# Tethered wind-power drone

**Who needs it and why**
- Operators of airborne wind plants, at sites where towers are too costly or the water is too deep.
- The product is an unmanned, twin-boom fixed-wing aircraft. It flies crosswind loops and pulls a tether off a generator drum on a platform.

**Volume and cost**
- Two aircraft a year.
- Premium product: safety and pull come before price, but every fixed cost falls on very few aircraft.

**Performance**
- Pull 41 kN (4,200 kg). The pull rises and falls with every loop, day and night.
- Climb to 300 m on its own power, once per charge. Return with one drive failed.
- Keep the control electronics powered for the whole flight.
- Let the tether lie up to 80° forward or aft and 30° to either side. Drop it at full pull.
- No flutter at the speed that gives full pull.

**Size and mass**
- Wing span 12 m. At most 13.6 m over everything, to fit a trailer.
- At most 6.3 m long, and 2.1 m high on its wheels.
- At most 600 kg flying, without tether.

**Launch and landing**
- The deck is 20 m across. Its catapult pushes on the undercarriage and releases the aircraft at 80 km/h.
- Touchdown at up to 2.5 m/s sink. The tether stops the roll.

**Safety**
- No single failed flight computer, data line or stop-circuit wire may lose the aircraft.
- Deck crew must be able to stop all drives from either side.
- Red and green position lights, and a beacon.

**Environment and service**
- Rain, salt air and sun, from −5 to 40 °C.
- Batteries and worn undercarriage parts are changed on site. The wing and the fuselages must come apart for transport.

**Interfaces**
- Tether: 8 mm, with a spliced eye.
- Platform: radio link, and mains charging on deck.

## Design

## What 41 kN does to a 12 m wing

1. **Four load cases size the aircraft.**
   - Pull: each half wing lifts 20.6 kN, centred 2.58 m out, so the centre sees 53 kN m.
   - Release at full pull: 46 kN of lift on 500 kg is 9.4 g. This governs everything hung or stowed.
   - Landing: 150 kg per leg at 2.5 m/s is 470 J.
   - Catapult: 80 km/h within 20 m is 12.3 m/s², or 7.4 kN at 600 kg.

2. **Three-element wing: fixed slat, main element, flap.** At 600 kg and 80 km/h, 11.6 m² needs a lift coefficient of 1.68, too much for a plain section. At a coefficient of 2 the wing lifts 41 kN at 54 m/s. A plain wing at 1.2 would need 70 m/s, with 1.7 times the air pressure on every surface.

3. **One tether point under the spar.** A bridle to both fuselages would cut the wing's largest moment to about 32 kN m. But it would resist banking, and with legs over 2.4 m long one of them would go slack at 30° to the side. I keep the free single point and pay for it in the spar.

4. **Carbon planks on an aluminium box.** A laminated wing would be lighter, but it needs 12 m moulds for two wings a year.
   - Four bought planks, 120 × 5, make each cap at the centre: 53 kN m / 137 mm / 2,400 mm² = 161 MPa. Just outboard of x 3500 one 80 × 5 plank is left: 6.9 kN m / 89 mm / 400 mm² = 194 MPa. Both ignore the box's help, and the carbon bears 1,400 MPa.
   - No hole passes through a cap. A glass scrim keeps carbon off aluminium.
   - The webs are 6061, folded soft at four thicknesses and then aged. Their folds run along the grain, where hard 7075 would crack. The covers are 7075-T6.

5. **Formed ASA skins on routed foam.** The foam keeps a 1.9 mm skin in shape without a moulded sandwich. A 30 K change moves ASA 0.2% against aluminium, or 3.3 mm over a 1.68 m side panel. So skins lie on elastic tape near their free ends, the rear web is also ASA, and removable panels slide under washers in 11 mm holes.

## Letting the tether swing, and letting it go

6. **Two-axis gimbal with an electric release.** It turns 90° each way in pitch and 35° in roll. Two milled brackets sit between four hangers, which are bonded and screwed to the spar's webs. Under a straight pull the 25 mm load pin is in double shear: 41.2 kN / (2 × 491 mm²) = 42 MPa. Bending governs: 20.6 kN × 27 mm makes about 360 MPa, and a side pull more, so the bought pin's steel must be proved for it. A pull 35° to the side acts 50 mm below that pin and puts up to 32 kN on one lug, which shears the pin with 65 MPa. Side pull at 35° is 23.6 kN; lined thrust washers take it at 28 MPa.

## Fuselages that hold motor, legs and tail

7. **Two 4 mm keel plates per fuselage, 132 mm apart.** Nearly everything heavy bolts to them, so the plastic shells carry little more than air load. Four M12 bolts join each fuselage to the wing.

8. **A 100 × 3 tube as tail boom.** About 21 kg of tail at 9.4 g is 1.9 kN. At 1.98 m from the rear pin that gives 175 MPa in 7075, and the tube's own mass adds about 20 MPa. In flight 0.86 kN bends the tube about 34 mm at the tail, if the shells add nothing.

9. **Folding propellers.** Fixed blades would windmill against the pull. These swing on 12 mm shoulder screws: 0.22 kg at 270 mm and 4,500 rpm pulls 13 kN, or 57 MPa in double shear. Bending makes about 410 MPa, which the screws' grade must bear. After the climb a brake holds the hub level, and the wind folds the blades back.

10. **Four retracting legs.** Left down, 0.18 m² of legs and wheels would cost about 320 N at 54 m/s. Gas on the 40 mm slider pushes with 1.5 kN at full length and 7.9 kN after 130 mm. Landing needs 470 J / 0.13 m = 3.6 kN on average, and oil damping adds to the gas. If only two legs take the catapult, 3.7 kN × 282 mm bends each slider to about 200 MPa.

## What each drive must turn

11. **Torque and force, needed against given.** These air loads are estimates at 54 m/s.

| Axis | Needs | Has |
|---|---|---|
| Flaperon, the largest wing surface | 1.0 kN × 45 mm = 45 N m | 60, peak 120 |
| Tailplane, pivoted at quarter chord | 1.7 kN × 29 mm = 49 N m | 2 × 50, peak 2 × 110 |
| Rudder at 25° | 213 N × 56 mm = 12 N m | 12, peak 25 |
| Propeller | 17 kW at 4,500 rpm = 36 N m | 36, peak 55 |
| Stowed leg at 9.4 g | about 5 kN | 6 kN jack, brake 12 kN |

   - Flaps and ailerons have the same actuator as the flaperons and smaller surfaces.
   - Wing surfaces hang on spherical bearings, and equal 75 mm cranks drive them one to one.
   - A 5 kg steel bar in the tailplane's nose brings its mass ahead of the pivot, against flutter.

## Staying in control after one fault

12. **Three flight computers, two data lines, two stop loops.** Each computer has its own gyro, air-data probe and satellite antenna. A stop switch in the outer side of either boom stops every drive. In the belly, a hand at it would be 0.93 m behind a turning propeller; behind the wing it is 2.95 m away, at the price of longer stop loops. Two relay branches side by side, each on its own loop, keep one broken wire from stopping the drives. One welded relay would keep them live, so each branch has two in series. Every relay reports its contact, and the computers refuse a launch with one welded.

13. **Power.** Each nose holds a 200 V, 4.5 kWh pack beside its inverter, so motor cables stay short. Two 250 W tip turbines feed the 28 V side; radio, gyros, probes and lights draw about 120 W.

14. **Cables.** Two looms run through the ribs' holes, one ahead of the spar and one behind. Tail wiring runs inside the boom tubes.

## Making two a year

- **Laser-cut plate:** keels, ribs, hangers, covers. Flat outlines need no tooling.
- **Folded sheet:** webs, with large inside radii, and decks.
- **Vacuum forming over plugs:** skins and shells, open on one side and drafted.
- **Routing:** foam cores, laminate bulkheads.
- **Nylon powder:** pods, spinners, scoops, root fairings, whose double curves would each need a mould.
- **Milling and turning:** gimbal, legs, sockets, yokes.
- **Sawn stock:** boom tubes, longerons, cleats.
- **Bought:** carbon planks and blades, motors, actuators, jacks, batteries, release hook, load pin, bearings.

## Assembly and service

1. Bond and rivet the spar box; bond on the planks.
2. Thread the ribs on from the middle outward; bond the rear web.
3. Fit actuators and looms; close the wing with its cored skins; hang the gimbal.
4. Build each fuselage frame with motor, boom, legs and equipment.
5. Bolt the frames to the wing; fit the shells, rudders and propellers.
6. Hang the tailplane, slats and trailing surfaces; fit the tip pods.
7. Connect the looms, set the travels, weigh, and balance.

Packs lift out through the nose hatches. A strut's crown and gland come off for new seals.

## Check against the brief

- **Pull 41 kN:** met in static stress by the spar's caps. The load pin's bending, and the spar's twist of 41 kN × 0.17 m with the tether 80° forward or aft, are still to be cleared by calculation. Fatigue life of the spar and the gimbal: to be tested.
- **Climb to 300 m, return on one drive:** to be tested. Lifting 520 kg by 300 m takes 0.43 kWh of the 9 kWh carried, before losses.
- **Electronics powered throughout:** shown for radio, gyros, probes and lights, 120 W of the turbines' 500. The average draw of computers and actuators is to be measured; past 380 W the turbines must grow.
- **Tether angles:** met with the propellers folded, 90° and 35°. At 80° forward and 30° to the side the tether passes the propeller 1.9 m × tan 10° = 0.33 m below its pin. That clears the nose but not a turning blade, so the computers brake that propeller first or, if it is the only drive left, steer so that the tether stays clear of it; that steering is to be tested. Farther forward and sideways together, the tether can reach a nose, so flight control avoids that corner.
- **Release at full pull:** hook rated 60 kN; to be tested. Its 34 × 40 mm eye has room for the 8 mm tether, whose spliced eye isn't in the model yet.
- **Flutter:** to be tested. No flutter speed is worked out, and the slim booms are the concern; the sum must come before the first flight.
- **Size:** met. Wing 12 m; 12.12 m over the turbines, 5.65 m long, 1.84 m high.
- **Mass:** met by estimate. The budget is 500 kg, the parts come to about 520 kg; to be weighed.
- **Catapult and 2.5 m/s landing:** to be tested, by shots and drops. Only the slider's bending is worked out for the catapult, not the brace or the clamp at its foot; these are due before the first shot.
- **Tether stops the roll:** 7.4 kN from 80 km/h within 20 m, against 41 kN in flight; to be tested.
- **Single faults, lights:** met by layout.
- **Stop from either side:** met by layout, with a switch in each boom's outer side, 2.95 m behind the propeller.
- **Weather:** growth over 30 K takes 3.3 of the 3.5 mm of play. If sun heats the skins further, the holes, their washers and the gaps at the panels' ends must grow. Sealing and corrosion in salt air are to be tested.
- **Service and transport:** met by layout: packs lift out, struts and wheels come apart, and four bolts free each fuselage from the wing.
- **Radio and charging:** radio link fitted; a charging socket in each belly, which needs a mains charger on the deck.
- **Cost:** not costed.

Still open: the centre of gravity lies an estimated 45 mm behind the tether pin, so trim and stability must be calculated, on the tether and off it. The rudder drives have no margin on rated torque at 54 m/s and draw on their peak rating above it; they need a stronger actuator or a smaller rudder.

design.py (build123d, millimetres) builds the pieces and their assembly, and ends with product, the parts list, where each made piece names the folder of its shop programs. Part 1 of 7:

FILE: design.py
"""X runs to the right wing tip, y to the nose, z up. Wing pieces have their origin on the centre line, at the trailing edge
of the main element. Fuselage pieces have theirs on the floor below the same edge, in the fuselage's middle plane."""

import math
from collections import defaultdict
from contextlib import contextmanager
from functools import cache

from build123d import *


# ---- Skins and bond lines
SKIN, THIN_SKIN, WING_SKIN, TAIL_SKIN, PRINT_WALL = 2.5, 2, 1.9, 1.2, 2.5  # fuselage; slats, flaps and rudders; wing; tailplane; fairings
CORE, CORE_GAP = 18, 2  # foam under the wing's skins, which thins with the chord; paste between foam and rib
BOND = 0.15  # paste between two shells
RIM = BOND / 2
SEAT = 0.06  # paste between a shell and its ribs
LEAD_IN = 0.4  # chamfer at both ends of a seat
SEAM = 0.4  # gap where two panels meet end to end, filled unless one of them comes off
BLUNT = 5  # cut off the point of a moving surface's section, for an edge that is safe to handle
# 30 K stretch ASA by 0.2% against aluminium. So a skin is bonded rigidly to metal only far from its free ends; there it lies on foam or elastic tape
RIB_TAPE, SPAR_TAPE = (4, 1.1), (19, 2.3)  # structural acrylic foam tape, which shears by three times its thickness
FLOAT = 1  # between a skin and a rib near its free end; where no tape lies it takes a bead of elastic sealant
STRIP_W = 60  # ASA strip that is solvent-welded under each seam of the wing's skin, and carries one panel's load into the next

# ---- Wing: a slat, a main element and a flap, one section scaled about the main trailing edge
WING_Z = 990  # chord plane above the floor
KINK_X, BREAK_X, TIP_X = 1370, 3540, 5900
PLANFORM = [(KINK_X, 0, 947), (BREAK_X, -8, 745), (TIP_X, -25, 378)]  # x, main trailing edge, slat's leading edge
UPPER, LOWER = 1, -1
# Control points from nose to trailing edge: forward of that edge, and off the chord
MAIN = {UPPER: [(820, 0), (818, 62), (700, 135), (430, 125), (180, 82), (0, 0)],
        LOWER: [(820, 0), (818, 55), (712, 112), (475, 100), (220, 62), (0, 18)]}
FLAP = {UPPER: [(295, 0), (294, 22), (245, 48), (145, 30), (0, 0)],
        LOWER: [(295, 0), (294, 17), (270, 29), (145, 16), (0, 0)]}
SLAT = [(194, 0), (192, 45), (165, 78), (80, 50), (0, 0)]
FLAP_SET = (-275, -118, 15)  # trailing edge y and z, and the chord's angle
SLAT_SET = (815, 58, -57)
WEB_Y, WEB_T = 70, 3  # straight rear web, where the lower skins end; it is of their material and grows with them
WEB_JOINTS, WEB_STRAP = (1460, 3680), (60, 40)  # it is in five lengths, with a strap solvent-welded behind each joint

# ---- Spar: two caps of pultruded carbon planks, bonded onto a tapered box of two channel webs and two covers. No hole passes through a cap
# The tether's full pull of 41 kN strains it by 0.12% at most: 170 MPa in carbon that bears 1400, and 70 MPa in the aluminium
SPAR = [(KINK_X, 510, 85, 70, -46), (TIP_X, 190, 41, 28, -20)]  # the box: x, middle y, half width, top and underside
COVER_T, COVER_JOINT = 2, 2000  # each cover is in three lengths; the caps and the webs' flanges bridge the joints
PLANK_T, CENTRE_PLANK_W, OUTER_PLANK_W, PLANK_GAP = 5, 120, 80, 5  # a glass scrim in the first bond keeps the carbon off the aluminium
LAYERS = [(1520, 5880), (1220, 3500), (KINK_X, 2400), (1670, 1670)]  # of a cap, from the box outward: x where its centre plank butts on its outer one, and where it ends
SCARF = (60, 1)  # at a layer's end: length, and the edge that is left
CHANNELS = {"centre": (3, 34, 22), "outer": (2, 28, 16)}  # a web's sheet, its flanges' width, and their line of rivets
BEND_R = 4  # inside radius, in thicknesses, of the webs' folds and of the slight kinks in covers and splices
SPAR_RIVETS = {"centre": range(-1350, 1351, 60), "outer": [*range(20, 1781, 80), *range(1900, 4501, 130)]}  # along a web; they clamp a cover's bond, and keep it from peeling
FLUSH_RIVET, FLUSH_TAIL = (4, 6.4), (6, 2)  # shank and head; the bulb that it forms
BLIND_RIVET, BLIND_HOLE, BLIND_TAIL = (6, 11), 6.1, (8.5, 3)
SPLICE, SPLICE_COLUMNS, SPLICE_ROWS = (70, 80, 3), (15, 55), (-28, 0, 28)  # joins two webs at a kink: reach each way, height and sheet; its rivets
SPAR_PLAY = (1.5, 0.6)  # behind and under the spar in a rib's window; paste is injected once the rib lies on the upper cap and its front edge

# ---- Ribs, hinges and slat brackets
BOOM_X = 1180
RIB_T, SLAT_RIB_T, LUG_T, ROOT_RIB_T = 5, 5, 6, 8
HINGE_X = [0, 956, 1402, BREAK_X, TIP_X - RIB_T / 2]  # ribs in the gaps between the trailing surfaces
DRIVE_X = [476, 2470, 4720]  # ribs that carry a middle hinge and an actuator
SLAT_RIB_X = [200, 1600, 2100, 2850, 3320, 3780, 4350, 5090, 5650]
HINGE = (-52, -90)  # one straight line under all six surfaces
HINGE_BEARING, LINK_BEARING = (8, 16, 8, 5), (6, 14, 9, 6.75)  # GE8 and rod end M6: bore, outside, ball and ring width
NEAR_LUG, FAR_LUG = 6.5, 15  # middle of a lug from the middle of its hinge arm
ARM_BOSS, LUG_BOSS, HORN_BOSS = 9, 13, 9
ARM = [(66, -40), (30, -83), (45, -112), (170, -20)]  # shoulder, elbow, keel and root of a hinge arm
SURFACES = {"flap": (HINGE_X[0] + FAR_LUG, DRIVE_X[0] + NEAR_LUG, HINGE_X[1] - NEAR_LUG),
            "flaperon": (HINGE_X[2] + NEAR_LUG, DRIVE_X[1] + NEAR_LUG, HINGE_X[3] - FAR_LUG),
            "aileron": (HINGE_X[3] + FAR_LUG, DRIVE_X[2] + NEAR_LUG, HINGE_X[4] - NEAR_LUG)}  # the three lugs of each
TRAVEL = {"flap": (-10, 30), "flaperon": (-20, 30), "aileron": (-25, 25)}  # positive: trailing edge down
FLAP_WEB_Y, LUG_ROOT, LUG_SLOT = 222, (165, 275), (140, 280)  # along the flap's chord, at full scale
FLAP_WEB_W, FLAP_WEB_WALL, FLAP_FLANGES = 24, 2, {"flap": 3, "flaperon": 3, "aileron": 3.5}  # a surface's spar is a milled channel
FLAP_WEB_LAND, FLAP_WEB_SCREWS, FLAP_WEB_THREAD = 18, 12, 15  # it is left solid at each rib; pitch and depth of the two M4 in each end
TAPED = {"Inner rib tape": (HINGE_X[1], LOWER), "Outer rib tape": (HINGE_X[2], LOWER), "Lower tip tape": (HINGE_X[4], LOWER), "Upper tip tape": (HINGE_X[4], UPPER)}
SLATS = {"centre": (-984, 984), "middle": (1376, 3535), "outer": (3545, 5897)}
SLAT_POSTS = {"centre": (-HINGE_X[1], -SLAT_RIB_X[0], SLAT_RIB_X[0], HINGE_X[1]), "middle": SLAT_RIB_X[1:5], "outer": SLAT_RIB_X[5:]}
SLAT_NECK, SLAT_END_T = (135, 185), 3
POST_Y, POST_W, POST_DROP, POST_PITCH = 730, 46, 16, 26  # a rib's lug under the nose, for the slat's bracket

# ---- Surface actuators and their parallelogram links
CRANK_AT, CRANK_R, CRANK_T, CRANK_SQUARE, CRANK_BOSS = (150, 3), 75, 20, 14, 10
CRANK_HUB, CRANK_SLIT, PINCH_Y = (-14, 24, 26), 2, 17  # the hub's back, the end of its ears, and its height; the pinch screw
CRANK_FORK = (9.1, 20)  # width, and depth behind the pin
SERVO = (130, 120, 50)  # along its shaft, fore and aft, high
SERVO_BACK, SERVO_PILOT, SERVO_HOLES = 55, 26, (96, 24)
COVER_SCREWS = (35, 95)  # from the actuator's face
WINDOW = (-220, 42, 88, 226)  # under an actuator, with room for plug and key: inboard and outboard of its rib, rear and front edge
ROD_D, ROD_END_REACH, ROD_END_SHANK, ROD_END_OUT, SHIM = 12, 36, 22, 24, (12, 6.1, 1)
ROD_BOLT_HOLE, COUNTERSINK, SMALL_COUNTERSINK = 6.1, 13.44, 8.96  # M6; ISO 10642 M6 and M4
LINK_ANGLE = math.atan2(CRANK_AT[1] - HINGE[1], CRANK_AT[0] - HINGE[0])
LINK_LENGTH = math.dist(CRANK_AT, HINGE)
CRANK_PIN, HORN_PIN = ((y + CRANK_R * math.sin(LINK_ANGLE), z - CRANK_R * math.cos(LINK_ANGLE)) for y, z in (CRANK_AT, HINGE))

# ---- Antenna pads on the centre wing
PAD_X, PAD_Y, PAD, PAD_R, PAD_H = (835, BOOM_X), 174, (104, 136), 40, 10
PATCH, COAX_HOLE = (50, 50, 5), 16
COAX_HOLES = [(hand * x, PAD_Y, COAX_HOLE) for x in PAD_X for hand in (1, -1)]

# ---- Tip pods, about the turbine's axis: y, inboard, outboard, bottom, top
POD_X, POD_SPLIT, POD_NOSE = 5948, 40, 399
POD = [(-144, -130, -30, -55, -45), (-110, -130, -6, -57, -27), (-70, -130, 16, -55, -8), (0, -130, 27, -50, 24), (100, -130, 38, -46, 48),
       (200, -130, 45, -48, 54), (280, -112, 46, -50, 50), (340, -64, 42, -46, 42), (380, -33, 31, -33, 32), (POD_NOSE, -23, 23, -23, 23)]
POD_SCREWS, POD_WIRES = [(110, 0), (298, -6)], (258, 8)
POD_FRONT = 26  # of the nose is solid round the generator
GENERATOR, GENERATOR_FLANGE, GENERATOR_PITCH = (28, 50), (45, 3), 37
INSERTS = {3: 6, 4: 8}  # heat-set inserts: thread and length
TURBINE_Y, TURBINE_R, TURBINE_HUB, TURBINE_TIP = 412, 110, (36, 12), 465
TURBINE_PITCH, TURBINE_FLAT = -190, 2.5  # left-handed, so that it draws its nut tight
LIGHT_Y, LIGHT, LIGHT_SEAT, LIGHT_PITCH = 236, (92, 44, 40), 47, 104

# ---- Fuselage: y, half width, keel, widest line, crown, fullness of the belly
AXIS_Z = 900  # thrust line, boom and tailplane
HULL = [(-3080, 42, 893, 900, 985, 0.56), (-2860, 114, 842, 900, 985, 0.56), (-2700, 139, 823, 900, 985, 0.56), (-2560, 132, 820, 900, 985, 0.56),
        (-2450, 100, 820, 900, 985, 0.56), (-2310, 79, 820, 900, 985, 0.56), (-2150, 74, 818, 900, 985, 0.56), (-1840, 81, 802, 895, 985, 0.57),
        (-1330, 103, 750, 880, 985, 0.6), (-800, 133, 668, 856, 985, 0.66), (-280, 159, 604, 838, 985, 0.72), (70, 171, 600, 850, 990, 0.72),
        (680, 187, 600, 896, 1060, 0.72), (950, 190, 600, 900, 1065, 0.72), (1380, 189, 602, 900, 1066, 0.72), (1780, 176, 656, 900, 1058, 0.66),
        (2030, 154, 714, 900, 1043, 0.6), (2370, 100, 800, 900, 1000, 0.56)]
# The fin grows out of the boom's crown: y, rise, half thickness, share of the fin in the section
FIN = [(-3080, 1350, 3.5, 1), (-2860, 989, 22, 1), (-2700, 725, 29, 1), (-2560, 494, 29, 1), (-2450, 320, 25, 0.93),
       (-2310, 140, 18, 0.67), (-2150, 45, 14, 0.28), (-1840, 5, 14, 0.03), (-1330, 0, 14, 0), (-800, 0, 14, 0)]
FIN_ROOT_Z, FIN_TOP_Z, FIN_CAP_H = 1040, 1740, 56
LEAN = math.tan(math.radians(2))  # draft where two shells meet
NOSE_Y, SPINNER_Y, HATCH_Y, BELLY_Y, BOOM_Y, POST_AFT_Y, TAIL_Y = 2570, 2370, 950, 1380, -300, -2860, -3080
FIN_Y = -1330  # filled seam between the shells of boom and fin
SPINNER = [(99, 3), (83, 80), (56, 142), (28, 182), (0, 200)]  # radius, and how far ahead of the fuselage
WELL_X = 72  # half width of the wheel well
SADDLE_Y, SADDLE_Z = 740, 850  # where the root fairings meet the side shells
SLAT_STUB, FLAP_STUB = 194, 216
SPINNER_TAPER = 0.18
# Cooling air is rammed in under the spinner, and passes the motor's jacket, the firewall, the inverter and the pack
SCOOPS, VENT = {"inlet": (2312, 2212, 2266), "outlet": (1680, 1820, 1730)}, (70, 66)  # y of mouth, tail and opening; the opening
SCOOP_W, SCOOP_DEPTH = 84, {"inlet": 18, "outlet": 44}  # the folded blades pass over the inlet
HATCH_SEAL = (2.5, 2)  # sponge strip under the hatch's edge, free and squeezed
HATCH_SCREW, SIDE_SCREWS = 0.22, (0.45, 0.85)  # how far up the shoulder the hatch's screws sit, and up the belly a side shell's

# ---- Tail
TAIL_X, TAIL_PIVOT_Y, TAIL_GAP = 1029, -2642, 5
TAILPLANE = [(584, 0), (583, 25), (520, 62), (300, 36), (0, 0)]  # thickness
RUDDER, RUDDER_Y, RUDDER_GAP = [(214, 0), (213, 17), (192, 32), (120, 19), (0, 0)], -2885, 3
TAIL_HOLE = (64, 64, 6)  # in both tail shells, for the tailplane's shaft and a driver to its actuator's screws
SHAFT_CAP_X = 113  # where the upper edge of the cap in that hole is cut square
TAIL_HATCH, TAIL_HATCH_Y, TAIL_HATCH_SCREW = 130, -2670, (-2680, 836)  # in the belly under the tailplane's drive; y and seat of its two screws
CONE_SCREWS, CONE_LUG = [(-52, 866), (52, 866)], (14, 9)  # x and z; the lug's diameter and thickness
BEACON_Y, BEACON, FIN_WIRE_Y = -2878, (80, 28, 26), -2846
AERIAL_Y, AERIAL = -2870, (60, 12, 45)

# ---- Folding propellers. A blade's sections: radius, y of its middle, chord, thickness
PROP_Y, PROP_PITCH, PROP_PCD = 2405, 610, 70
BLADE = [(136, 2405, 18, 16), (165, 2397, 44, 13), (230, 2376, 66, 9), (340, 2336, 62, 6), (430, 2297, 44, 4), (480, 2274, 20, 2)]
# The blades fly open as the motor starts, and pull 13 kN on their bolts at 4500 rpm. When it is braked, the wind lays them back along the nose
FOLD_X, FOLD, CONING = 120, (-22, 56), -16  # radius of the hinges; a blade's angle at its two stops, and when it runs
YOKE, YOKE_FILLET, YOKE_FORK, YOKE_FORK_R = (90, 40, 30), 20, 22.5, 4.5  # disc, width of the arms and thickness; the slot in each arm
BLADE_ROOT, BLADE_HEEL = (20, 13, 24), (12, 3, 12)  # width, radius and reach; a heel's width and radius, and how far beside the bolt it meets the slot's floor
BLADE_PIN, BLADE_BUSH = 12, (14, 20, 1, 8)  # seat, flange, its thickness and the length under it
BACKPLATE_Y, BACKPLATE_T, PROP_PILOT = SPINNER_Y + SPINNER[0][1], 10, 25
BRAKE, BRAKE_DISC, BRAKE_HUB, BRAKE_PCD, BRAKE_SHAFT = (84, 22), (60, 6), 24, 72, 20  # behind the firewall, on the motor's rear shaft

# ---- Where the skins end, and their openings
KEEL_X, KEEL_T = 66, 4  # inner face of the fuselage's two keel plates
ROOT_SHIM = (24, 13, 0.5)  # between keel and root rib, chosen to suit the gap
ROOT_RIB_X = KEEL_X + KEEL_T + ROOT_SHIM[2] + ROOT_RIB_T / 2
RIB_THICKNESS = dict.fromkeys(HINGE_X + DRIVE_X, RIB_T) | dict.fromkeys(SLAT_RIB_X, SLAT_RIB_T) | dict.fromkeys((BOOM_X - ROOT_RIB_X, BOOM_X + ROOT_RIB_X), ROOT_RIB_T)
SEAM_X = {"centre": 1290, "middle": 3575}  # at the outboard end of these panels, just past a rib; filled
SKINS = {("centre", UPPER): (SEAM / 2 - SEAM_X["centre"], SEAM_X["centre"] - SEAM / 2),
         ("centre", LOWER): (-(BOOM_X - ROOT_RIB_X - 5), BOOM_X - ROOT_RIB_X - 5),
         ("middle", UPPER): (SEAM_X["centre"] + SEAM / 2, SEAM_X["middle"] - SEAM / 2),
         ("middle", LOWER): (BOOM_X + ROOT_RIB_X + 5, SEAM_X["middle"] - SEAM / 2),
         **{("outer", side): (SEAM_X["middle"] + SEAM / 2, TIP_X - SEAM) for side in (UPPER, LOWER)}}
CORES = {"centre": (-1099, 1099), "inner": (5, 1248), "middle": (1407, 3535), "outer": (3607, 5893)}  # each ends short of a rib or a seam's strip
TETHER_WIRES = (160, 355, 16)  # a hole each side for the leads of load pin and release
LOOM_HOLES, LOOM_HOLE_X, LOOM_HOLE = (330, 640), BOOM_X + 116, 50  # inside the fuselage
PROBE_AT, PROBE_HOLE = (1900, 0.14), 20  # under each nose, a chord ahead of the wing: y, and how far up the belly
PROBE_FOOT, PROBE_FOOT_T, PROBE_PITCH = (90, 40), 2, 64  # two M4 hold a mast's foot
SADDLE, SADDLE_PAD, SADDLE_TOP = (128, 104, 4), (84, 30, 12), 724  # inside the belly over both masts: width, length and thickness; its pads; top of its flange
SLOT_W, SLOT_R = 8, 3.5  # for hinge arms and lugs
POD_FACE = TIP_X - POD_X
FIREWALL_Y, FIREWALL_T = 2207, 10
HATCH_SCREW_Y = {"arch": HATCH_Y + 8, "well": BELLY_Y - 4, "nose": 1960, "firewall": FIREWALL_Y + 1}  # each in the edge of that bulkhead
SIDE_SCREW_Y = {"boom": -272, "middle": 532, "arch": HATCH_SCREW_Y["arch"], "well": BELLY_Y - 7}
# A cover is fixed at one bulkhead and slides under its other screws' washers: 30 K move the end of a side shell by 3.3 on the frame
HATCH_FIXED, SIDE_FIXED, SLIDING_HOLE, GROWTH = "arch", "well", 11, 3.5
PANEL_SCREW, PANEL_WASHER, BARREL_NUT = 16, (18, 1.5), (8, 10, 11)  # M4; the nut's diameter, length and depth under the skin
SHELLS = {"hatch": (HATCH_Y + SEAM, SPINNER_Y - GROWTH / 2), "belly": (BELLY_Y + SEAM / 2, SPINNER_Y),
          "side": (BOOM_Y + GROWTH, BELLY_Y - SEAM / 2), "boom": (FIN_Y + SEAM / 2, BOOM_Y - SEAM / 2), "tail": (POST_AFT_Y, FIN_Y - SEAM / 2)}
SWITCH_Y, CHARGE_Y, MASTER_Y, PANEL_HOLE = -550, 1540, 1610, 24  # arming and stop switch in the boom's outer side, far behind the propeller; charging socket and master switch in the belly
BELLY_OPENINGS = [*((0, y, *VENT, 10) for *_, y in SCOOPS.values()), *((0, y, PANEL_HOLE, PANEL_HOLE, PANEL_HOLE / 2) for y in (CHARGE_Y, MASTER_Y))]
RUDDER_SOCKET_D, RUDDER_SCREW_Z = 22, 6
TAIL_STUB = BOOM_X - TAIL_X - TAIL_GAP
RUDDER_PIN = (8, 30)
RUDDER_H = FIN_TOP_Z - RUDDER_GAP - FIN_ROOT_Z

# ---- Tether gimbal under the spar
TETHER_Z, TETHER_BOSS, TETHER_PIN, TETHER_BUSH = -155, 34, 25, 28
TETHER_LUG_X, TETHER_LUG_T, TETHER_BASE_X, TETHER_BASE_Z, TETHER_FILLET = 27.6, 24, 130, -110, 11  # a bracket's lug, and the end and underside of its base
THRUST_WASHER, THRUST_RACE = (44, 26, 1.5), (42, 25.1, 1)  # on the cross, and on each lug: 23.6 kN of side pull press them with 28 MPa
HANGER_T, HANGER_BOLTS, HANGER_BOLT_Z = 10, (42, 79, 116), -95  # x of M12 in the bracket
HANGER_SCREWS, HANGER_ROWS = (24, 112), (-30, 0, 30)  # M8 through a web into the diaphragms: x, and height above the web's middle
DIAPHRAGM, DIAPHRAGM_WINDOW, DIAPHRAGM_THREAD = (80, 15), (108, 52, 18), 24  # height and thickness; its window; depth of its holes
LOAD_PIN_HEAD, LOAD_PIN_FLAT, KEEPER, KEEPER_PITCH = 40, 14, (50, 18, 6), 30
CROSS, CROSS_PITCH, CROSS_FOOT = (50, 44), 50, 24
HOOK, HOOK_CHEEK, HOOK_EYE = (110, 69, 125), 12, 150

# ---- Fuselage frame: two keel plates with a deck between them and a longeron along each lower edge, bulkheads and the boom tube
TENON, SLOT_PLAY, SHEET_PLAY = 80, 0.15, 1  # play a side for a keel in a slot, and for laminate as it is sold; paste fills it
BULKHEADS = {"nose": (HATCH_SCREW_Y["nose"], 12), "well": (HATCH_SCREW_Y["well"], 18), "arch": (HATCH_SCREW_Y["arch"], 12),
             "middle": (SIDE_SCREW_Y["middle"], 8), "boom": (SIDE_SCREW_Y["boom"], 16),
             "joint": (BOOM_Y - 2, 12), "keel end": (-706, 12), "boom 1": (FIN_Y, 12), "boom 2": (-1900, 8), "tail": (-2330, 10), "fin": (-2490, 10)}  # y, thickness
ASTRIDE, KEEL_LUG = ("nose", "well", "arch", "boom", "joint"), 4  # these bulkheads sit on the keels' uncut upper edges, each between two lugs
FORMER_T, MIDDLE_TENON, MIDDLE_TENON_Z, FORMER_TENON_Z = 12, 40, 790, 730
KEEL_FRONT = FIREWALL_Y - FIREWALL_T / 2
KEEL_BOTTOM = [(-700, 715), (-286, 630), (-200, 622), (1386, 622), (1960, 728), (KEEL_FRONT, 820)]
DECK_Z, DECK_T, DECK_FLANGE = 898, 2, 22
KEEL_TOP = [(KEEL_FRONT, 975), (1980, 1000), (930, 1000), (840, DECK_Z + DECK_FLANGE), (-100, DECK_Z + DECK_FLANGE), (-200, 930), (-700, 930)]
DECK_RIVETS, DECK_RIVET_Z, RIVET, RIVET_HOLE = (-240, -130, -20, 90, 205, 795, 900, 1020, 1340), 911, (4, 7, 2.4), 4.1  # shank, and head
DECK_SLOT, DECK_WAY, DOOR_WAY = (48, 310), 40, (-42, 625, 20)  # for a brace's knee, a leg jack's plug and the door jack's
LONGERON, LONGERON_AT, LONGERON_RIVETS = (30, 3, 1620), (550, 658), (0, 140, 280, 420, 560, 690, 790)  # angle: leg, wall, length; middle and top; each way
CLEAT, CLEAT_GAUGE, CLEAT_BOLTS, CLEAT_SCREWS = (30, 5, 100), 18, (-22, 22), (-38, 38)  # angle between keel and firewall; M6 in each leg
KEEL_END_Z = 830
KEEL_WINDOWS = [(-40, 715, 150, 80), (300, 740, 280, 120), (760, 740, 320, 120), (1160, 700, 150, 54)]
KEEL_WAYS, KEEL_WAY = {"inverter": (2080, 900), "coil": (1984, 974), "probe": (1660, 722), "charge": (CHARGE_Y, 716)}, 15  # for cables
WING_BOLTS = [(260, 865), (740, 865)]  # M12
BOOM_TUBE, BOOM_TUBE_Y, BOOM_PINS = (100, 3), (-2505, -264), (-660, -340)  # the pins are as thick as the legs' trunnions
TAIL_SLEEVE, TAIL_SLEEVE_HOLE = (13, 2), 13.1  # keeps a bolt from crushing the tube
LOOM_X, LOOM_Z, LOOM_WAY = 125, 860, 56  # cable ways beside the keels
TAIL_PLATE_T, TAIL_PLATE_H, TAIL_PLATE_Y, TAIL_BOLTS, POST_T = 8, 80, -2320, (-2455, -2370), 8
TAIL_PLATE_TOE, TAIL_PLATE_TAPER = 56, (-2345, -2440)  # a plate's height at its front end, and where it grows
TAIL_DRIVE, TAIL_DRIVE_PCD, TAIL_FLANGE, TAIL_FLANGE_PCD = (84, 70), 72, (48, 6), 37
TAIL_BEARING, TAIL_SQUARE, TAIL_SOCKET = (25, 52, 15), 17, 45  # self-aligning ball bearing 1205
TAIL_LOCK, TAIL_LOCK_HOLE = 20, 12  # an M6 screw through spar, socket and square, this far from the tailplane's end; its hole in the lower shell
TAIL_DRIVE_BORE, TAIL_FLANGE_HOLE = 26, 5.8  # clear of shaft and screws, so that the bearing alone centres the shaft
BEARING_CAP = (TAIL_DRIVE[0], 47, 5)  # outside, lip and thickness
TAIL_SPAR, TAIL_RIB_T, TAIL_BAYS, RUDDER_SPAR = (40, 2), 6, 4, (20, 1.5)
TAIL_END_X = TAIL_X - 3 - TAIL_RIB_T / 2
TAIL_FORMERS, TAIL_FORMER_T = 5, 12  # foam ribs in each bay
BALANCE_Y, BALANCE_D = 127, 20  # a steel bar along the leading edge brings the tailplane's centre of gravity just ahead of its pivot, against flutter
RUDDER_DRIVE, RUDDER_DRIVE_Z, RUDDER_DRIVE_HOLES, RUDDER_DRIVE_GRIP = (70, 65, 68), 906, (50, 42), 33
SQUARE, RUDDER_SQUARE_Z = 12, 985

# ---- Legs, about the trunnion, with y toward the side that they fold to
LEG_Y, LEG_Z, LEG_LENGTH, STROKE = {"front": 1300, "rear": -200}, 720, 620, 130
TRUNNION, TRUNNION_BUSH, CROSS_SHAFT, JACK_SHAFT, PIN, PIN_GRIP = 20, (23, 30, 1.5), 12, 16, 10, 32
TRUNNION_HEAD, TRUNNION_SHIM = (74, 32, 44), (28, 20.1, 0.5)  # ring, arms and height; a shim at each end is chosen for 0.1 of end play
KEEL_BOSS, BOSS_RIVETS = (80, 6), (64, 6)  # outside a keel at each trunnion: diameter and thickness; pitch circle and count
TRUNNION_GRIP = 2 * (KEEL_X + KEEL_T + KEEL_BOSS[1])
PIN_THREAD, PIN_TAIL, PIN_HEAD, PIN_WASHER = 16, 26, 8, (30, 17, 3)
RUN, FIT, GRIP = 0.04, 0.05, 0.02  # off a shaft that runs, off one that is bonded, on one that is pressed
BARREL, BARREL_SEAT, BORE, BARREL_TOP, BARREL_END, GLAND_THREAD = 58, 56, 48, 32, -330, (52, 1.5)
SLIDER, SLIDER_SPIGOT, SLIDER_HOLLOW, GLAND_TOP, GLAND_FLANGE = 40, 36, (25, 290), -296, 8
GAS_CUP = (40, 70)  # in the slider's top: the gas goes from 230 to 67 cm3 over the stroke, and from 12 to 63 bar
PLUNGER = (24.4, 90)  # diameter, and how far it stands in the slider with the leg at full length
PLUG_SEAT = (50, -13)  # the barrel's wider mouth and its end, so that the plug's seal passes the trunnion's holes untouched
SEAL_CORD, SEAL_GROOVE, SEAL_DEPTH, VALVE_Y = 2, 2.7, 1.65, 17
PLUG_SEAL_Z, GLAND_SEAL_Z, ROD_SEAL_Z, WIPER_Z = -24, -305, -322, -334
COLLAR_Z, COLLAR_T, COLLAR_D, CROWN_Z, CROWN_T, CROWN_SIZE = -170, 36, 76, -498, 24, (58, 54)
COLLAR_SEAT, COLLAR_SHOULDER, COLLAR_THREAD, RING_NUT = 61, (67, 5), (60, 2), (80, 13)  # a self-locking slotted nut clamps the collar against the barrel's shoulder
KEY, KEY_DEPTH = (5, 25), (3, 2.3)  # DIN 6885 A: side and length; depth in barrel and collar
CROWN_EAR, CROWN_SLIT, CROWN_PINCH = 42, 2, 34  # end of the crown's clamp, its slit, and y of its M8 screw
FORK_SLOT, FORK_SCREWS, FORK_T, LINK_T, LINK_BOSS, LINK_Y, LINK_PITCH = 16, 34, 8, 15, 11, -48, 170
LINK_W, LINK_WAIST, LINK_TONGUE, LINK_THROAT, LINK_FORK = 30, 12, 14, 22, 50  # a torque link; its knee's tongue, and how far that reaches; the forks at its root
LINK_BUSH, LINK_PLAY = (12, 18, 1, 6), 0.25  # seat, flange, its thickness and the length under it; side play of each of the three joints
SHOULDER_SCREWS = {10: (16, 7, 13), 12: (18, 9, 16)}  # ISO 7379: head, its height, and length of the thread, which is 2 thinner than the shoulder
WHEEL, RIM_SEAT, RIM_FLANGE, WHEEL_BEARING = (200, 50), 100, (112, 44), (12, 32, 15.9)  # double-row ball bearing 3201
FLANGE_T, FLANGE_PILOT, FLANGE_PCD = 4, 72, 86  # one flange is a ring, screwed on after the tyre
TYRE_BORE, TYRE_NIP = 98, 0.75  # the tyre is stretched onto its seat, and squeezed by each flange
HINGE_SEAT, TAIL_SEAT, WHEEL_SEAT = 15.97, 51.97, 31.98  # bearing seats in aluminium: P7, N7 and N7
BRACE_FOOT, BRACE_HUB, BRACE_ARM, OVER_CENTRE, BRACE_BOSS, BRACE_T = (50, COLLAR_Z), (290, 55), 140, 2, 13, 8
# The jack's brake holds the leg up: the 9.4 g of a tether release at full pull ask less of it than its rated 6000 N
JACK_ANCHOR, JACK_ARM, JACK_ANGLE, JACK, JACK_ROD = (620, 145), 75, 173, (50, 245), (14, 238)
JACK_SPACER, DOWEL = (20, 1.5), (6, 55)
HUB, HUB_BOSS, HUB_BUSH, HUB_GRIP = (24, 28), 19, (14, CROSS_SHAFT, 15), 0.05
STOP, STOP_AT = (8, 12), 28

# ---- Door of the wheel well, in (x, z), open
DOOR_HINGE, DOOR_HINGE_Y, DOOR_Y, DOOR_W, DOOR_T = (62, 616), (-80, 620, 1180), (-262, 1364), 128, 3
KNUCKLE, LEAF, LEAF_HOLES = 3.5, (60, 30, 1.5), (40, 24)  # two holes in each leaf: their pitch, and how far from the pin
DOOR_HORN, HORN_HOLES, HORN_WASHER = (40, 6, 56), (36, 24), (20, 10.5, 2)  # angle: leg, wall, length; pitch of its two rivets, and how far from its heel
DOOR_EYE, DOOR_ANCHOR, DOOR_JACK, DOOR_ROD = (48, 574), (-30, 840), (23, 165), (10, 175)

# ---- Power and avionics: middle (y, z) on the keel, and pitch of the fixing screws
MOTOR, MOTOR_JACKET, MOTOR_FINS, MOTOR_PCD, MOTOR_WAY = (132, 135), (168, 85), 60, 110, (52, 14)  # the leads' slot in the firewall: radius and width
PACK, PACK_AT, PACK_SCREWS = (120, 520, 270), (1670, 870), [(1480, 975), (1860, 975)]
INVERTER, INVERTER_AT, INVERTER_SCREWS = (170, 90), (2080, 915), [(2020, 930), (2140, 930)]
PACK_SHIM, INVERTER_SHIM = (14, 8.1, 1), (10, 5.1, 1)  # both go in with this much room to each keel; at each screw a shim is then chosen to suit the gap
UNIT_X, UNIT_LEAD_IN = KEEL_X - PACK_SHIM[2], 2
PACK_PLUGS, PACK_PLUGS_Y = (40, 140, 28), 1510  # box on the pack's top, under the hatch, with the sockets of the charging and converter leads
CONTACTOR, CONTACTOR_Y, CONTACTOR_PITCH = (60, 70, 42), 2035, 76
BAYS = {"power": ((1170, 910), (218, 144)), "charger": ((1170, 775), (150, 0)), "computer": ((1520, 890), (176, 96)), "gyro": ((1740, 890), (84, 84))}
BOARD_T, POWER_BOARD, POWER_HOLES, POWER_PROPS = 1.6, (200, 140), (180, 120), [(-58, 0), (-30, 32), (-30, -32), (62, 0)]  # the props take the push of the plugs
COMPUTER_BOARD, COMPUTER_HOLES = (150, 80), (130, 64)
CASES, CASE_FLOOR, CASE_WALL, LID_T = {"computer": (190, 110, 22), "power": (232, 158, 37)}, 3, 6, 4
CASE_BOSS, CASE_BOSS_D, CASE_THREAD, CASE_POST = 6, 7, 7, 14
GASKET, GASKET_LEDGE = (3, 2), 3  # closed-cell sponge, free and squeezed
SOCKET, SOCKET_PROUD = 18, 10  # sealed, keyed circular sockets stand on the boards, and reach through gasket and lid
POWER_PLUGS = {name: (x, y) for x, names in {-72: ("flap", "flaperon", "aileron", "tailplane"), -44: ("rudder", "front jack", "rear jack", "door"), -16: ("inverter", None, None, "tether"),
                                             48: ("computer 2", "battery", "tie", "link"), 76: ("computer 1", "lights", "beacon", "arming")}.items()
               for y, name in zip((48, 16, -16, -48), names) if name}
COMPUTER_PLUGS = {"bus": (-45, 24), "gyro": (-15, 24), "probe": (15, 24), "antenna": (45, 24)}


# ======================================================================================================================
# Curves and sections
# ======================================================================================================================

def steps(a, b, count):
    return [a + (b - a) * k / count for k in range(count + 1)]


def mix(a, b, t):
    return tuple(p + (q - p) * t for p, q in zip(a, b))


def bezier(poles):
    def point(t):
        row = poles
        while len(row) > 1:
            row = [mix(a, b, t) for a, b in zip(row, row[1:])]
        return row[0]
    return point


def inset(curve, depth):
    """The curve that runs depth to the left of another."""
    def point(t):
        (a, b), (p, q), (u, v) = curve(t), curve(t - 1e-5), curve(t + 1e-5)
        run = math.hypot(u - p, v - q)
        return a - depth * (v - q) / run, b + depth * (u - p) / run
    return point


def root(f, low, high):
    sign = f(low) > 0
    for _ in range(40):
        middle = (low + high) / 2
        low, high = (middle, high) if (f(middle) > 0) == sign else (low, middle)
    return low


def straight(rows, x):
    """The values at x, on straight lines through the rows; level inboard of the first."""
    a, b = next(((a, b) for a, b in zip(rows, rows[1:]) if abs(x) <= b[0]), rows[-2:])
    return mix(a[1:], b[1:], max(abs(x) - a[0], 0) / (b[0] - a[0]))


def faired(rows):
    """A function that gives the values at y, on fair curves that pass through the rows and never overshoot them."""
    rates = [[(v - u) / (b[0] - a[0]) for u, v in zip(a[1:], b[1:])] for a, b in zip(rows, rows[1:])]
    slopes = [rates[0], *([2 * p * q / (p + q) if p * q > 0 else 0 for p, q in zip(a, b)] for a, b in zip(rates, rates[1:])), rates[-1]]

    def values(y):
        k = min(max(sum(row[0] <= y for row in rows) - 1, 0), len(rows) - 2)
        h = rows[k + 1][0] - rows[k][0]
        t = (y - rows[k][0]) / h
        if not 0 <= t <= 1:
            end = k + (t > 1)
            return [v + p * (y - rows[end][0]) for v, p in zip(rows[end][1:], slopes[end])]
        return [(1 + 2 * t) * (1 - t) ** 2 * a + t * (1 - t) ** 2 * h * p + t * t * (3 - 2 * t) * b + t * t * (t - 1) * h * q
                for a, b, p, q in zip(rows[k][1:], rows[k + 1][1:], slopes[k], slopes[k + 1])]
    return values


def outline(*runs):
    """A flat face inside runs of points: a spline through each run, and a line across each gap between two."""
    runs = [[Vector(*p) for p in run] for run in runs]
    edges = []
    for run, after in zip(runs, runs[1:] + runs[:1]):
        if len(run) > 1:
            edges.append(Edge.make_spline(run, parameters=list(range(len(run)))) if len(run) > 2 else Edge.make_line(*run))
        if (run[-1] - after[0]).length > 1e-6:
            edges.append(Edge.make_line(run[-1], after[0]))
    return Face(Wire(edges))


def flat(*runs):
    """The same in the plane of a sketch, facing up."""
    face = outline(*runs)
    return face if face.normal_at().Z > 0 else -face


def corners(points):
    return flat(*([p] for p in points))


def belt(circles):
    """The face inside a belt that runs anticlockwise round circles (y, z, radius); a radius of 0 is a corner."""
    spans = []
    for (x0, y0, r0), (x1, y1, r1) in zip(circles, circles[1:] + circles[:1]):
        turn = math.atan2(y1 - y0, x1 - x0) - math.acos((r0 - r1) / math.hypot(x1 - x0, y1 - y0))
        out = Vector(math.cos(turn), math.sin(turn))
        spans.append((Vector(x0, y0) + out * r0, Vector(x1, y1) + out * r1))
    edges = []
    for (a, b), (c, _) in zip(spans, spans[1:] + spans[:1]):
        edges.append(Edge.make_line(a, b))
        if (c - b).length > 1e-6:
            edges.append(Edge.make_tangent_arc(b, b - a, c))
    return Face(Wire(edges))


def arch(poles, size=1, depth=0, rim=RIM, back=None, count=24):
    """Points from nose to tail on one side of an aerofoil, depth under its surface; it ends at height rim, or at back."""
    curve = inset(bezier([(a * size, b * size) for a, b in poles]), depth)
    first = root(lambda t: curve(t)[1] - rim, -0.05, 0.3)
    last = root(lambda t: curve(t)[1] - rim, 0.4, 1.15) if back is None else root(lambda t: curve(t)[0] - back, 0.1, 1.15)
    return [curve(t) for t in steps(first, last, count)]


def height(poles, size, depth, at):
    curve = inset(bezier([(a * size, b * size) for a, b in poles]), depth)
    return curve(root(lambda t: curve(t)[0] - at, 0.02, 1.1))[1]


def wing_at(x):
    """The main trailing edge's y, and the scale of the section."""
    edge, nose = straight(PLANFORM, x)
    return edge, (nose - edge) / PLANFORM[0][2]


def wing_z(x, y, side, depth=0):
    edge, size = wing_at(x)
    return side * height(MAIN[side], size, depth, y - edge)


def wing_arch(x, side, depth=0, rim=RIM, back=None):
    edge, size = wing_at(x)
    return [(edge + a, side * b) for a, b in arch(MAIN[side], size, depth, rim, None if back is None else back - edge)]


def wing_band(x, side):
    """A wing skin's section; the lower one ends at the rear web."""
    outer, inner = (wing_arch(x, side, depth, back=WEB_Y if side == LOWER else None) for depth in (0, WING_SKIN))
    return outline([(x, *p) for p in outer], [(x, *p) for p in inner[::-1]])


def stations(x0, x1, cuts=(), kinks=()):
    """Where a skin has its sections: at its ends, at its kinks, and on both sides of each opening."""
    places = [x0]
    for x in sorted({*kinks, *(x + way * (wide / 2 + 1) for x, _, wide, *_ in cuts for way in (-1, 1))}):
        if places[-1] + 3 < x < x1 - 3:
            places.append(x)
    return places + [x1]


def panel(span, setting):
    """A slat's or flap's own plane (x along it, y forward, z off its chord), and its ends: x, trailing edge and scale."""
    y, z, angle = setting
    (a, near), (b, far) = ((Vector(x, edge + y * size, z * size), size) for x in span for edge, size in [wing_at(x)])
    forward = Vector(0, math.cos(math.radians(angle)), math.sin(math.radians(angle)))
    normal = (b - a).cross(forward).normalized()
    plane = Plane(a, forward.cross(normal), normal)
    end = plane.to_local_coords(b)
    return plane, [(0, 0, near), (end.X, end.Y, far)]


def flap_panel(surface):
    lugs = SURFACES[surface]
    return panel((lugs[0] - LUG_T / 2, lugs[-1] + LUG_T / 2), FLAP_SET)


def slat_panel(slat):
    return panel(SLATS[slat], SLAT_SET)


def band(poles, side, x, edge=0, size=1, blunt=BLUNT, wall=THIN_SKIN):
    """The section of a thin shell that follows one side of an aerofoil."""
    outer, inner = ([(x, edge + a, side * b) for a, b in run] for run in (arch(poles, size, back=blunt), arch(poles, size, wall)))
    return outline(outer, *([[(x, edge + blunt, side * RIM)]] if blunt else []), inner[::-1])


def across(plane, ends, x, points):
    """Where the wing's section at x cuts lines that run along a panel; points(scale) gives their ends."""
    near, far = ([plane.from_local_coords((at, edge + a, b)) for a, b in points(size)] for at, edge, size in ends)
    return [mix((p.Y, p.Z), (q.Y, q.Z), (x - p.X) / (q.X - p.X)) for p, q in zip(near, far)]


def set_out(points, setting):
    """Points on a slat's or flap's chord, in the wing's root section."""
    y, z, angle = setting
    c, s = math.cos(math.radians(angle)), math.sin(math.radians(angle))
    return [(y + a * c - b * s, z + a * s + b * c) for a, b in points]


hull_row, fin_row, pod_row = faired(HULL), faired(FIN), faired(POD)
BELLY, SHOULDER, CROWN = range(3)


@cache
def hull_curves(y):
    """The inside of the fuselage's right half at y: belly, shoulder and crown, which in the tail is the fin."""
    wide, keel, mid, crown, full = hull_row(y)
    rise, thick, share = fin_row(y)
    wide, keel, crown, thick = wide - SKIN, keel + SKIN, crown - SKIN, thick - SKIN
    high, deep, top = crown - mid, mid - keel, crown + rise
    k = 0.22 + 0.6 * full  # fullness of the crown
    joint = mix(((0.5 + 0.375 * k) * wide, mid + (0.5 + 0.375 * k) * high), (thick, FIN_ROOT_Z), share)
    run = 0.25 - 0.125 * k
    below = mix((run * wide, -run * high), (1, -130 + 0.4 * deep), share)
    above = mix((-run * wide, run * high), (-(top - joint[1]) * thick / 8500, 0.35 * (top - joint[1])), share)
    up, flat_top = mix((k * high / 2, k * wide / 2), (0.6 * deep, 0.875 * joint[0]), share)
    lean = LEAN * min(max(y / HATCH_Y, 0), 1)
    return [bezier([(0, keel), (full * wide, keel + LEAN * full * wide), (wide - lean * full * deep, mid - full * deep), (wide, mid)]),
            bezier([(wide, mid), (wide - lean * up, mid + up), (joint[0] + below[0], joint[1] + below[1]), joint]),
            bezier([joint, (joint[0] + above[0], joint[1] + above[1]), (flat_top, top - LEAN * (1 + 2 * share) * flat_top), (0, top)])]


def hull_frame(y, part, t):
    """A point on the inside of the fuselage, and the outward normal there."""
    (x, z), (a, b), (c, d) = (hull_curves(y)[part](t + e) for e in (0, -1e-4, 1e-4))
    (p, q), (u, v) = (hull_curves(y + e)[part](t) for e in (-0.5, 0.5))
    normal = ((d - b), -((d - b) * (u - p) - (c - a) * (v - q)), -(c - a))
    size = math.hypot(*normal)
    return (x, y, z), tuple(n / size for n in normal)


def hull_point(y, part, t, out):
    """x and z of the point in the plane y that lies out from the inside of the fuselage."""
    start = y
    for _ in range(2):
        start = y - round(out * hull_frame(start, part, t)[1][1], 2)
    (x, _, z), normal = hull_frame(start, part, t)
    return x + out * normal[0], z + out * normal[2]


HULL_STEPS = [steps(0, 1, 6), steps(0, 1, 8), [1 - s * (0.25 + 0.75 * s) for s in steps(1, 0, 12)]]


def hull_runs(y, out):
    """The three runs of a half section, from keel to top."""
    runs = [[hull_point(y, part, t, out) for t in HULL_STEPS[part]] for part in (BELLY, SHOULDER, CROWN)]
    for a, b in zip(runs, runs[1:]):
        a[-1] = b[0] = mix(a[-1], b[0], 0.5)
    runs[0][0], runs[-1][-1] = (0, runs[0][0][1]), (0, runs[-1][-1][1])
    return [[(x, y, z) for x, z in run] for run in runs]


def back(runs):
    return [run[::-1] for run in runs[::-1]]


def both_sides(runs):
    return runs + back([[(-p[0], *p[1:]) for p in run] for run in runs])


def hull_half(y, out):
    return outline(*hull_runs(y, out))


def side_band(y):
    return outline(*hull_runs(y, SKIN), *back(hull_runs(y, 0)))


def nose_runs(y, out, side, rim=RIM):
    """The nose's section above or below its widest line, from right to left."""
    runs = hull_runs(y, out)
    runs = runs[1:] if side == UPPER else back(runs[:1])
    runs[0][0] = (runs[0][0][0], y, AXIS_Z + side * rim)
    return both_sides(runs)


def nose_band(y, side, rim=RIM):
    return outline(*nose_runs(y, SKIN, side, rim), *back(nose_runs(y, 0, side, rim)))


def hull_loft(section, y0, y1):
    """A solid through a function's sections. It is lofted from row to row: one long loft would ripple."""
    rows = [y0, *(row[0] for row in HULL if y0 + 25 < row[0] < y1 - 25), y1]
    lengths = [Solid.make_loft([section(y).outer_wire() for y in steps(a, b, 4)]) for a, b in zip(rows, rows[1:])]
    sides = [face for length in lengths for face in length.faces() if len({round(v.Y) for v in face.vertices()}) > 1]
    return Solid(Shell([*sides, section(y0), section(y1)]))


@cache
def hull_body(y0, y1, out):
    """The fuselage's right half between two stations, as a solid."""
    return hull_loft(lambda y: hull_half(y, out), y0, y1)


def oval(y, x0, x1, z0, z1, half=False):
    """An oval across y, or its right half."""
    x, z, a, b = (x0 + x1) / 2, (z0 + z1) / 2, (x1 - x0) / 2, (z1 - z0) / 2
    quarter = [(1, 0), (1, 0.56), (0.56, 1), (0, 1)]
    turns = [[(v, -u) for u, v in quarter], quarter, [(-v, u) for u, v in quarter], [(-u, -v) for u, v in quarter]]
    edges = [Edge.make_bezier(*((x + a * u, y, z + b * v) for u, v in turn)) for turn in turns]
    return Wire([*edges[:2], Edge.make_line((x, y, z1), (x, y, z0))] if half else edges)


def block(x, y, z):
    """A box between three pairs of coordinates."""
    return Solid.make_box(*(max(p) - min(p) for p in (x, y, z)), Plane((min(x), min(y), min(z))))


def prism(face, x0, x1):
    """A face given in (y, z), drawn out along x."""
    return Solid.extrude(Plane.YZ.offset(x0) * face, (x1 - x0, 0, 0))


def left(piece):
    """The left-hand twin of a right-hand piece."""
    return mirror(piece, about=Plane.YZ)


def half_section(points):
    """The face that is revolved about z, from (diameter, z) along its edge."""
    return outline(*([(d / 2, 0, z)] for d, z in points))


def ring(outside, bore, z0, z1):
    return half_section([(bore, z0), (outside, z0), (outside, z1), (bore, z1)])


def grid(centre, pitch):
    return sorted({(centre[0] + i * pitch[0] / 2, centre[1] + j * pitch[1] / 2) for i in (-1, 1) for j in (-1, 1)})


def polar(diameter, count, first=0):
    return [(diameter / 2 * math.cos(a), diameter / 2 * math.sin(a)) for k in range(count) for a in [math.radians(first + 360 * k / count)]]

def lead_ins(piece, *seats):
    """Chamfers both ends of the piece's bores of these diameters; it is called inside the piece's builder."""
    mouths = [edge for edge in piece.edges().filter_by(GeomType.CIRCLE) if edge.is_closed and round(2 * edge.radius, 3) in seats]
    if mouths:
        chamfer(mouths, LEAD_IN)


def clear(thread, wide=False):
    """The clearance hole for a screw; wide where bonded pieces lie between one hole and the next."""
    return {8: 9, 12: 13}[thread] if wide else {3: 3.4, 4: 4.5, 5: 5.5, 6: 6.6, 8: 8.2, 12: 12.2}[thread]


# ======================================================================================================================
# Wing skins, slats and trailing surfaces
# ======================================================================================================================


def post_at(x):
    """The middle of the lug that carries a slat's bracket."""
    edge, size = wing_at(x)
    y = edge + POST_Y * size
    return y, wing_z(x, y, LOWER) - POST_DROP


def lower_openings(bay):
    """Openings in a lower wing skin, seen from above: x, y, width, length and corner radius."""
    x0, x1 = SKINS[bay, LOWER]
    both = lambda places: sorted({hand * x for x in places for hand in (1, -1) if x0 - SLOT_W < hand * x < x1 + SLOT_W})
    cuts = [(x, (WEB_Y + ARM[-1][0]) / 2 - 10, SLOT_W, ARM[-1][0] - WEB_Y + 20, SLOT_R) for x in both(HINGE_X + DRIVE_X)]
    cuts += [(x + math.copysign(1, x) * (WINDOW[0] + WINDOW[1]) / 2, (WINDOW[2] + WINDOW[3]) / 2, WINDOW[1] - WINDOW[0], WINDOW[3] - WINDOW[2], 10) for x in both(DRIVE_X)]
    cuts += [(x, post_at(x)[0], SLOT_W, POST_W + 8, SLOT_R) for x in both([*SLAT_RIB_X, HINGE_X[1]])]
    hanger = TETHER_BASE_X - TETHER_LUG_X + 4, 2 * (SPAR[0][2] + HANGER_T) + 4
    cuts += [(x, SPAR[0][1], *hanger, SLOT_R) for x in both([(TETHER_LUG_X + TETHER_BASE_X) / 2])]
    cuts += [(x, y, d, d, d / 2) for at, y, d in [TETHER_WIRES] for x in both([at])]
    return cuts + [(x, y, LOOM_HOLE, LOOM_HOLE, LOOM_HOLE / 2) for x in both([LOOM_HOLE_X, 2 * BOOM_X - LOOM_HOLE_X]) for y in LOOM_HOLES]


def openings(cuts):
    with BuildSketch(mode=Mode.PRIVATE) as holes:
        for x, y, wide, long, radius in cuts:
            with Locations((x, y)):
                if wide == long == 2 * radius:
                    Circle(radius)
                elif wide == 2 * radius:
                    SlotOverall(long, wide, rotation=90)
                else:
                    RectangleRounded(wide, long, radius)
    return holes.sketch


def wing_sheet(bay, side):
    places = stations(*SKINS[bay, side], lower_openings(bay) if side == LOWER else COAX_HOLES, [KINK_X, BREAK_X])
    return Solid.make_loft([wing_band(x, side).outer_wire() for x in places], ruled=True)


@cache
def make_upper_skin(bay):
    with BuildPart() as skin:
        add(wing_sheet(bay, UPPER))
        if bay == "centre":
            with Locations([hole[:2] for hole in COAX_HOLES]):
                Hole(COAX_HOLE / 2)
    return skin.part


@cache
def make_lower_skin(bay):
    cuts = openings(lower_openings(bay))
    with BuildPart() as skin:
        add(wing_sheet(bay, LOWER))
        extrude(cuts, amount=150, dir=(0, 0, -1), mode=Mode.SUBTRACT)
    return skin.part


CORE_BACK = WEB_Y + WEB_T + CORE_GAP
CORE_LAND, CORE_RUN_OUT, CORE_NOSE = 4, 90, 8  # from the spar's box to a core's flat; how far its groove runs on past a scarf; height of its square nose
CORE_R = 10  # corners of its windows


def core_arch(x, side):
    """A core's face under the skin."""
    return wing_arch(x, side, WING_SKIN + SEAT, CORE_NOSE, CORE_BACK)


def hollow_arch(x, side):
    """Its inner face: the same curve, set in and back. It runs out past both edges."""
    deep = CORE * wing_at(x)[1]
    return [(y - deep / 2, z - side * deep) for y, z in wing_arch(x, side, WING_SKIN + SEAT, deep - 1, CORE_BACK + deep / 2 - 1)]


def core_groove(side):
    """x and z along the floor of the groove in which the spar's cap is bonded."""
    places = sorted({0, KINK_X, TIP_X, *(x for _, end in LAYERS[1:] for x in (end - SCARF[0], end + CORE_RUN_OUT))})
    return [(x, box_face(x, side) + side * (SEAT + (PLANK_T + BOND) * (1 + sum(x < end for _, end in LAYERS[1:])))) for x in places]


def in_core(bay, places):
    return [(x, hand) for x in places for hand in (1, -1)[:1 + (x > 0)] if CORES[bay][0] < hand * x < CORES[bay][1]]


def servo_rooms(bay):
    """Round each actuator, and open to the rear: x, y, width, length and corner radius."""
    return [(hand * (x + (WINDOW[0] + WINDOW[1]) / 2), WEB_Y, WINDOW[1] - WINDOW[0], 2 * (WINDOW[3] - WEB_Y), CORE_R) for x, hand in in_core(bay, DRIVE_X)]


def core_openings(bay, side):
    """A slot for each rib, the windows for actuators and tether, and the cables' holes."""
    slots = [(hand * x, RIB_THICKNESS[x] + 2 * CORE_GAP, rib_nose(x) + RIB_THICKNESS[x]) for x, hand in in_core(bay, RIB_THICKNESS)]
    cuts = [(x, WEB_Y, wide, 2 * (front - WEB_Y), wide / 2) for x, wide, front in slots]
    if side == UPPER:
        holes = [(x, y, d, d, d / 2) for x, y, d in COAX_HOLES]
    else:
        holes = [cut for cut in lower_openings("centre") if cut[2] == cut[3]]
        holes += [*servo_rooms(bay), (0, SPAR[0][1], 2 * (TETHER_BASE_X + CORE_GAP), 2 * (SPAR[0][2] + HANGER_T + 16), CORE_R)]
    return cuts + [hole for hole in holes if CORES[bay][0] < hole[0] < CORES[bay][1]]


def rib_nose(x):
    """Where a rib ends; the cores run on unbroken ahead of it."""
    return post_at(x)[0] + POST_W / 2


SERVO_ROOF = CRANK_AT[1] + SERVO[2] / 2 + 1


@cache
def make_core(bay, side):
    """Rigid foam, bonded all over to a skin, which it keeps in shape and from buckling.
    It is bonded to the spar's cap as well, and along the leading edge to the other side's core."""
    def body(curve, ends, level):
        near, far = ([(x, *p) for p in curve(x, side)] for x in (x0, x1))
        runs = [[mix(a, b, (x - x0) / (x1 - x0)) for a, b in zip(near, far)] for x in stations(*ends, core_openings(bay, side))]
        return Solid.make_loft([outline(run, *([(*p[:2], side * level)] for p in (run[-1], run[0]))).outer_wire() for run in runs], ruled=True)
    (x0, x1), floor, cuts = CORES[bay], dict(core_groove(side)), openings(core_openings(bay, side))
    land = Plane((x0, 0, box_face(x0, side) + side * CORE_LAND), z_dir=box_plane(side, int(x0 > KINK_X)).z_dir)
    hollow = body(hollow_arch, (x0 - 1, x1 + 1), -CORE_NOSE).split(land, Keep.BOTTOM)
    groove = spar_piece(lambda x: (0, floor[abs(x)]), both_wings(list(floor)[1:]), CORE_GAP)
    pocket = openings(servo_rooms(bay)) if (bay, side) == ("outer", UPPER) else None
    with BuildPart() as core:
        add(body(core_arch, (x0, x1), RIM))
        for room in (hollow, groove):
            add(room, mode=Mode.SUBTRACT)
        if pocket:
            extrude(pocket, amount=SERVO_ROOF, mode=Mode.SUBTRACT)
        extrude(cuts, amount=150, dir=(0, 0, side), mode=Mode.SUBTRACT)
    return core.part


@cache
def make_splice_strip(bay, side):
    """Laps under the seam at that panel's outboard end; x = 0 is the seam."""
    def section(x):
        outer, inner = (wing_arch(SEAM_X[bay] + x, side, WING_SKIN + SEAT + depth, back=CORE_BACK) for depth in (0, THIN_SKIN))
        return outline([(x, *p) for p in outer], [(x, *p) for p in inner[::-1]])
    with BuildPart() as strip:
        loft([section(way * STRIP_W / 2) for way in (-1, 1)], ruled=True)
    return strip.part


def make_rib_tape(x, side):
    """As it lies on the edge of the rib at x, between the hinge arm and the slat's post."""
    wide, thick = RIB_TAPE
    ends = (ARM[-1][0] if side == LOWER else WEB_Y) + 10, rib_nose(x) - 10 - POST_W * (x in SLAT_POSTS["centre"])
    inner, outer = ([(y, wing_z(x + RIB_T / 2, y, side, WING_SKIN + FLOAT - up)) for y in steps(*ends, 24)] for up in (0, thick))
    return plate(Plane.YZ * flat(inner, outer[::-1]), wide)


def lug_slots(surface):
    """Slots for the three lugs in a trailing surface's lower shell; those at its ends leave it room to grow."""
    plane, (near, far) = flap_panel(surface)
    cuts = []
    for lug in SURFACES[surface]:
        x, edge, size = mix(near, far, (lug - plane.origin.X) / plane.x_dir.X / far[0])
        cuts.append((x, edge + size * sum(LUG_SLOT) / 2, SLOT_W + GROWTH * (lug != SURFACES[surface][1]), size * (LUG_SLOT[1] - LUG_SLOT[0]), SLOT_R))
    return cuts
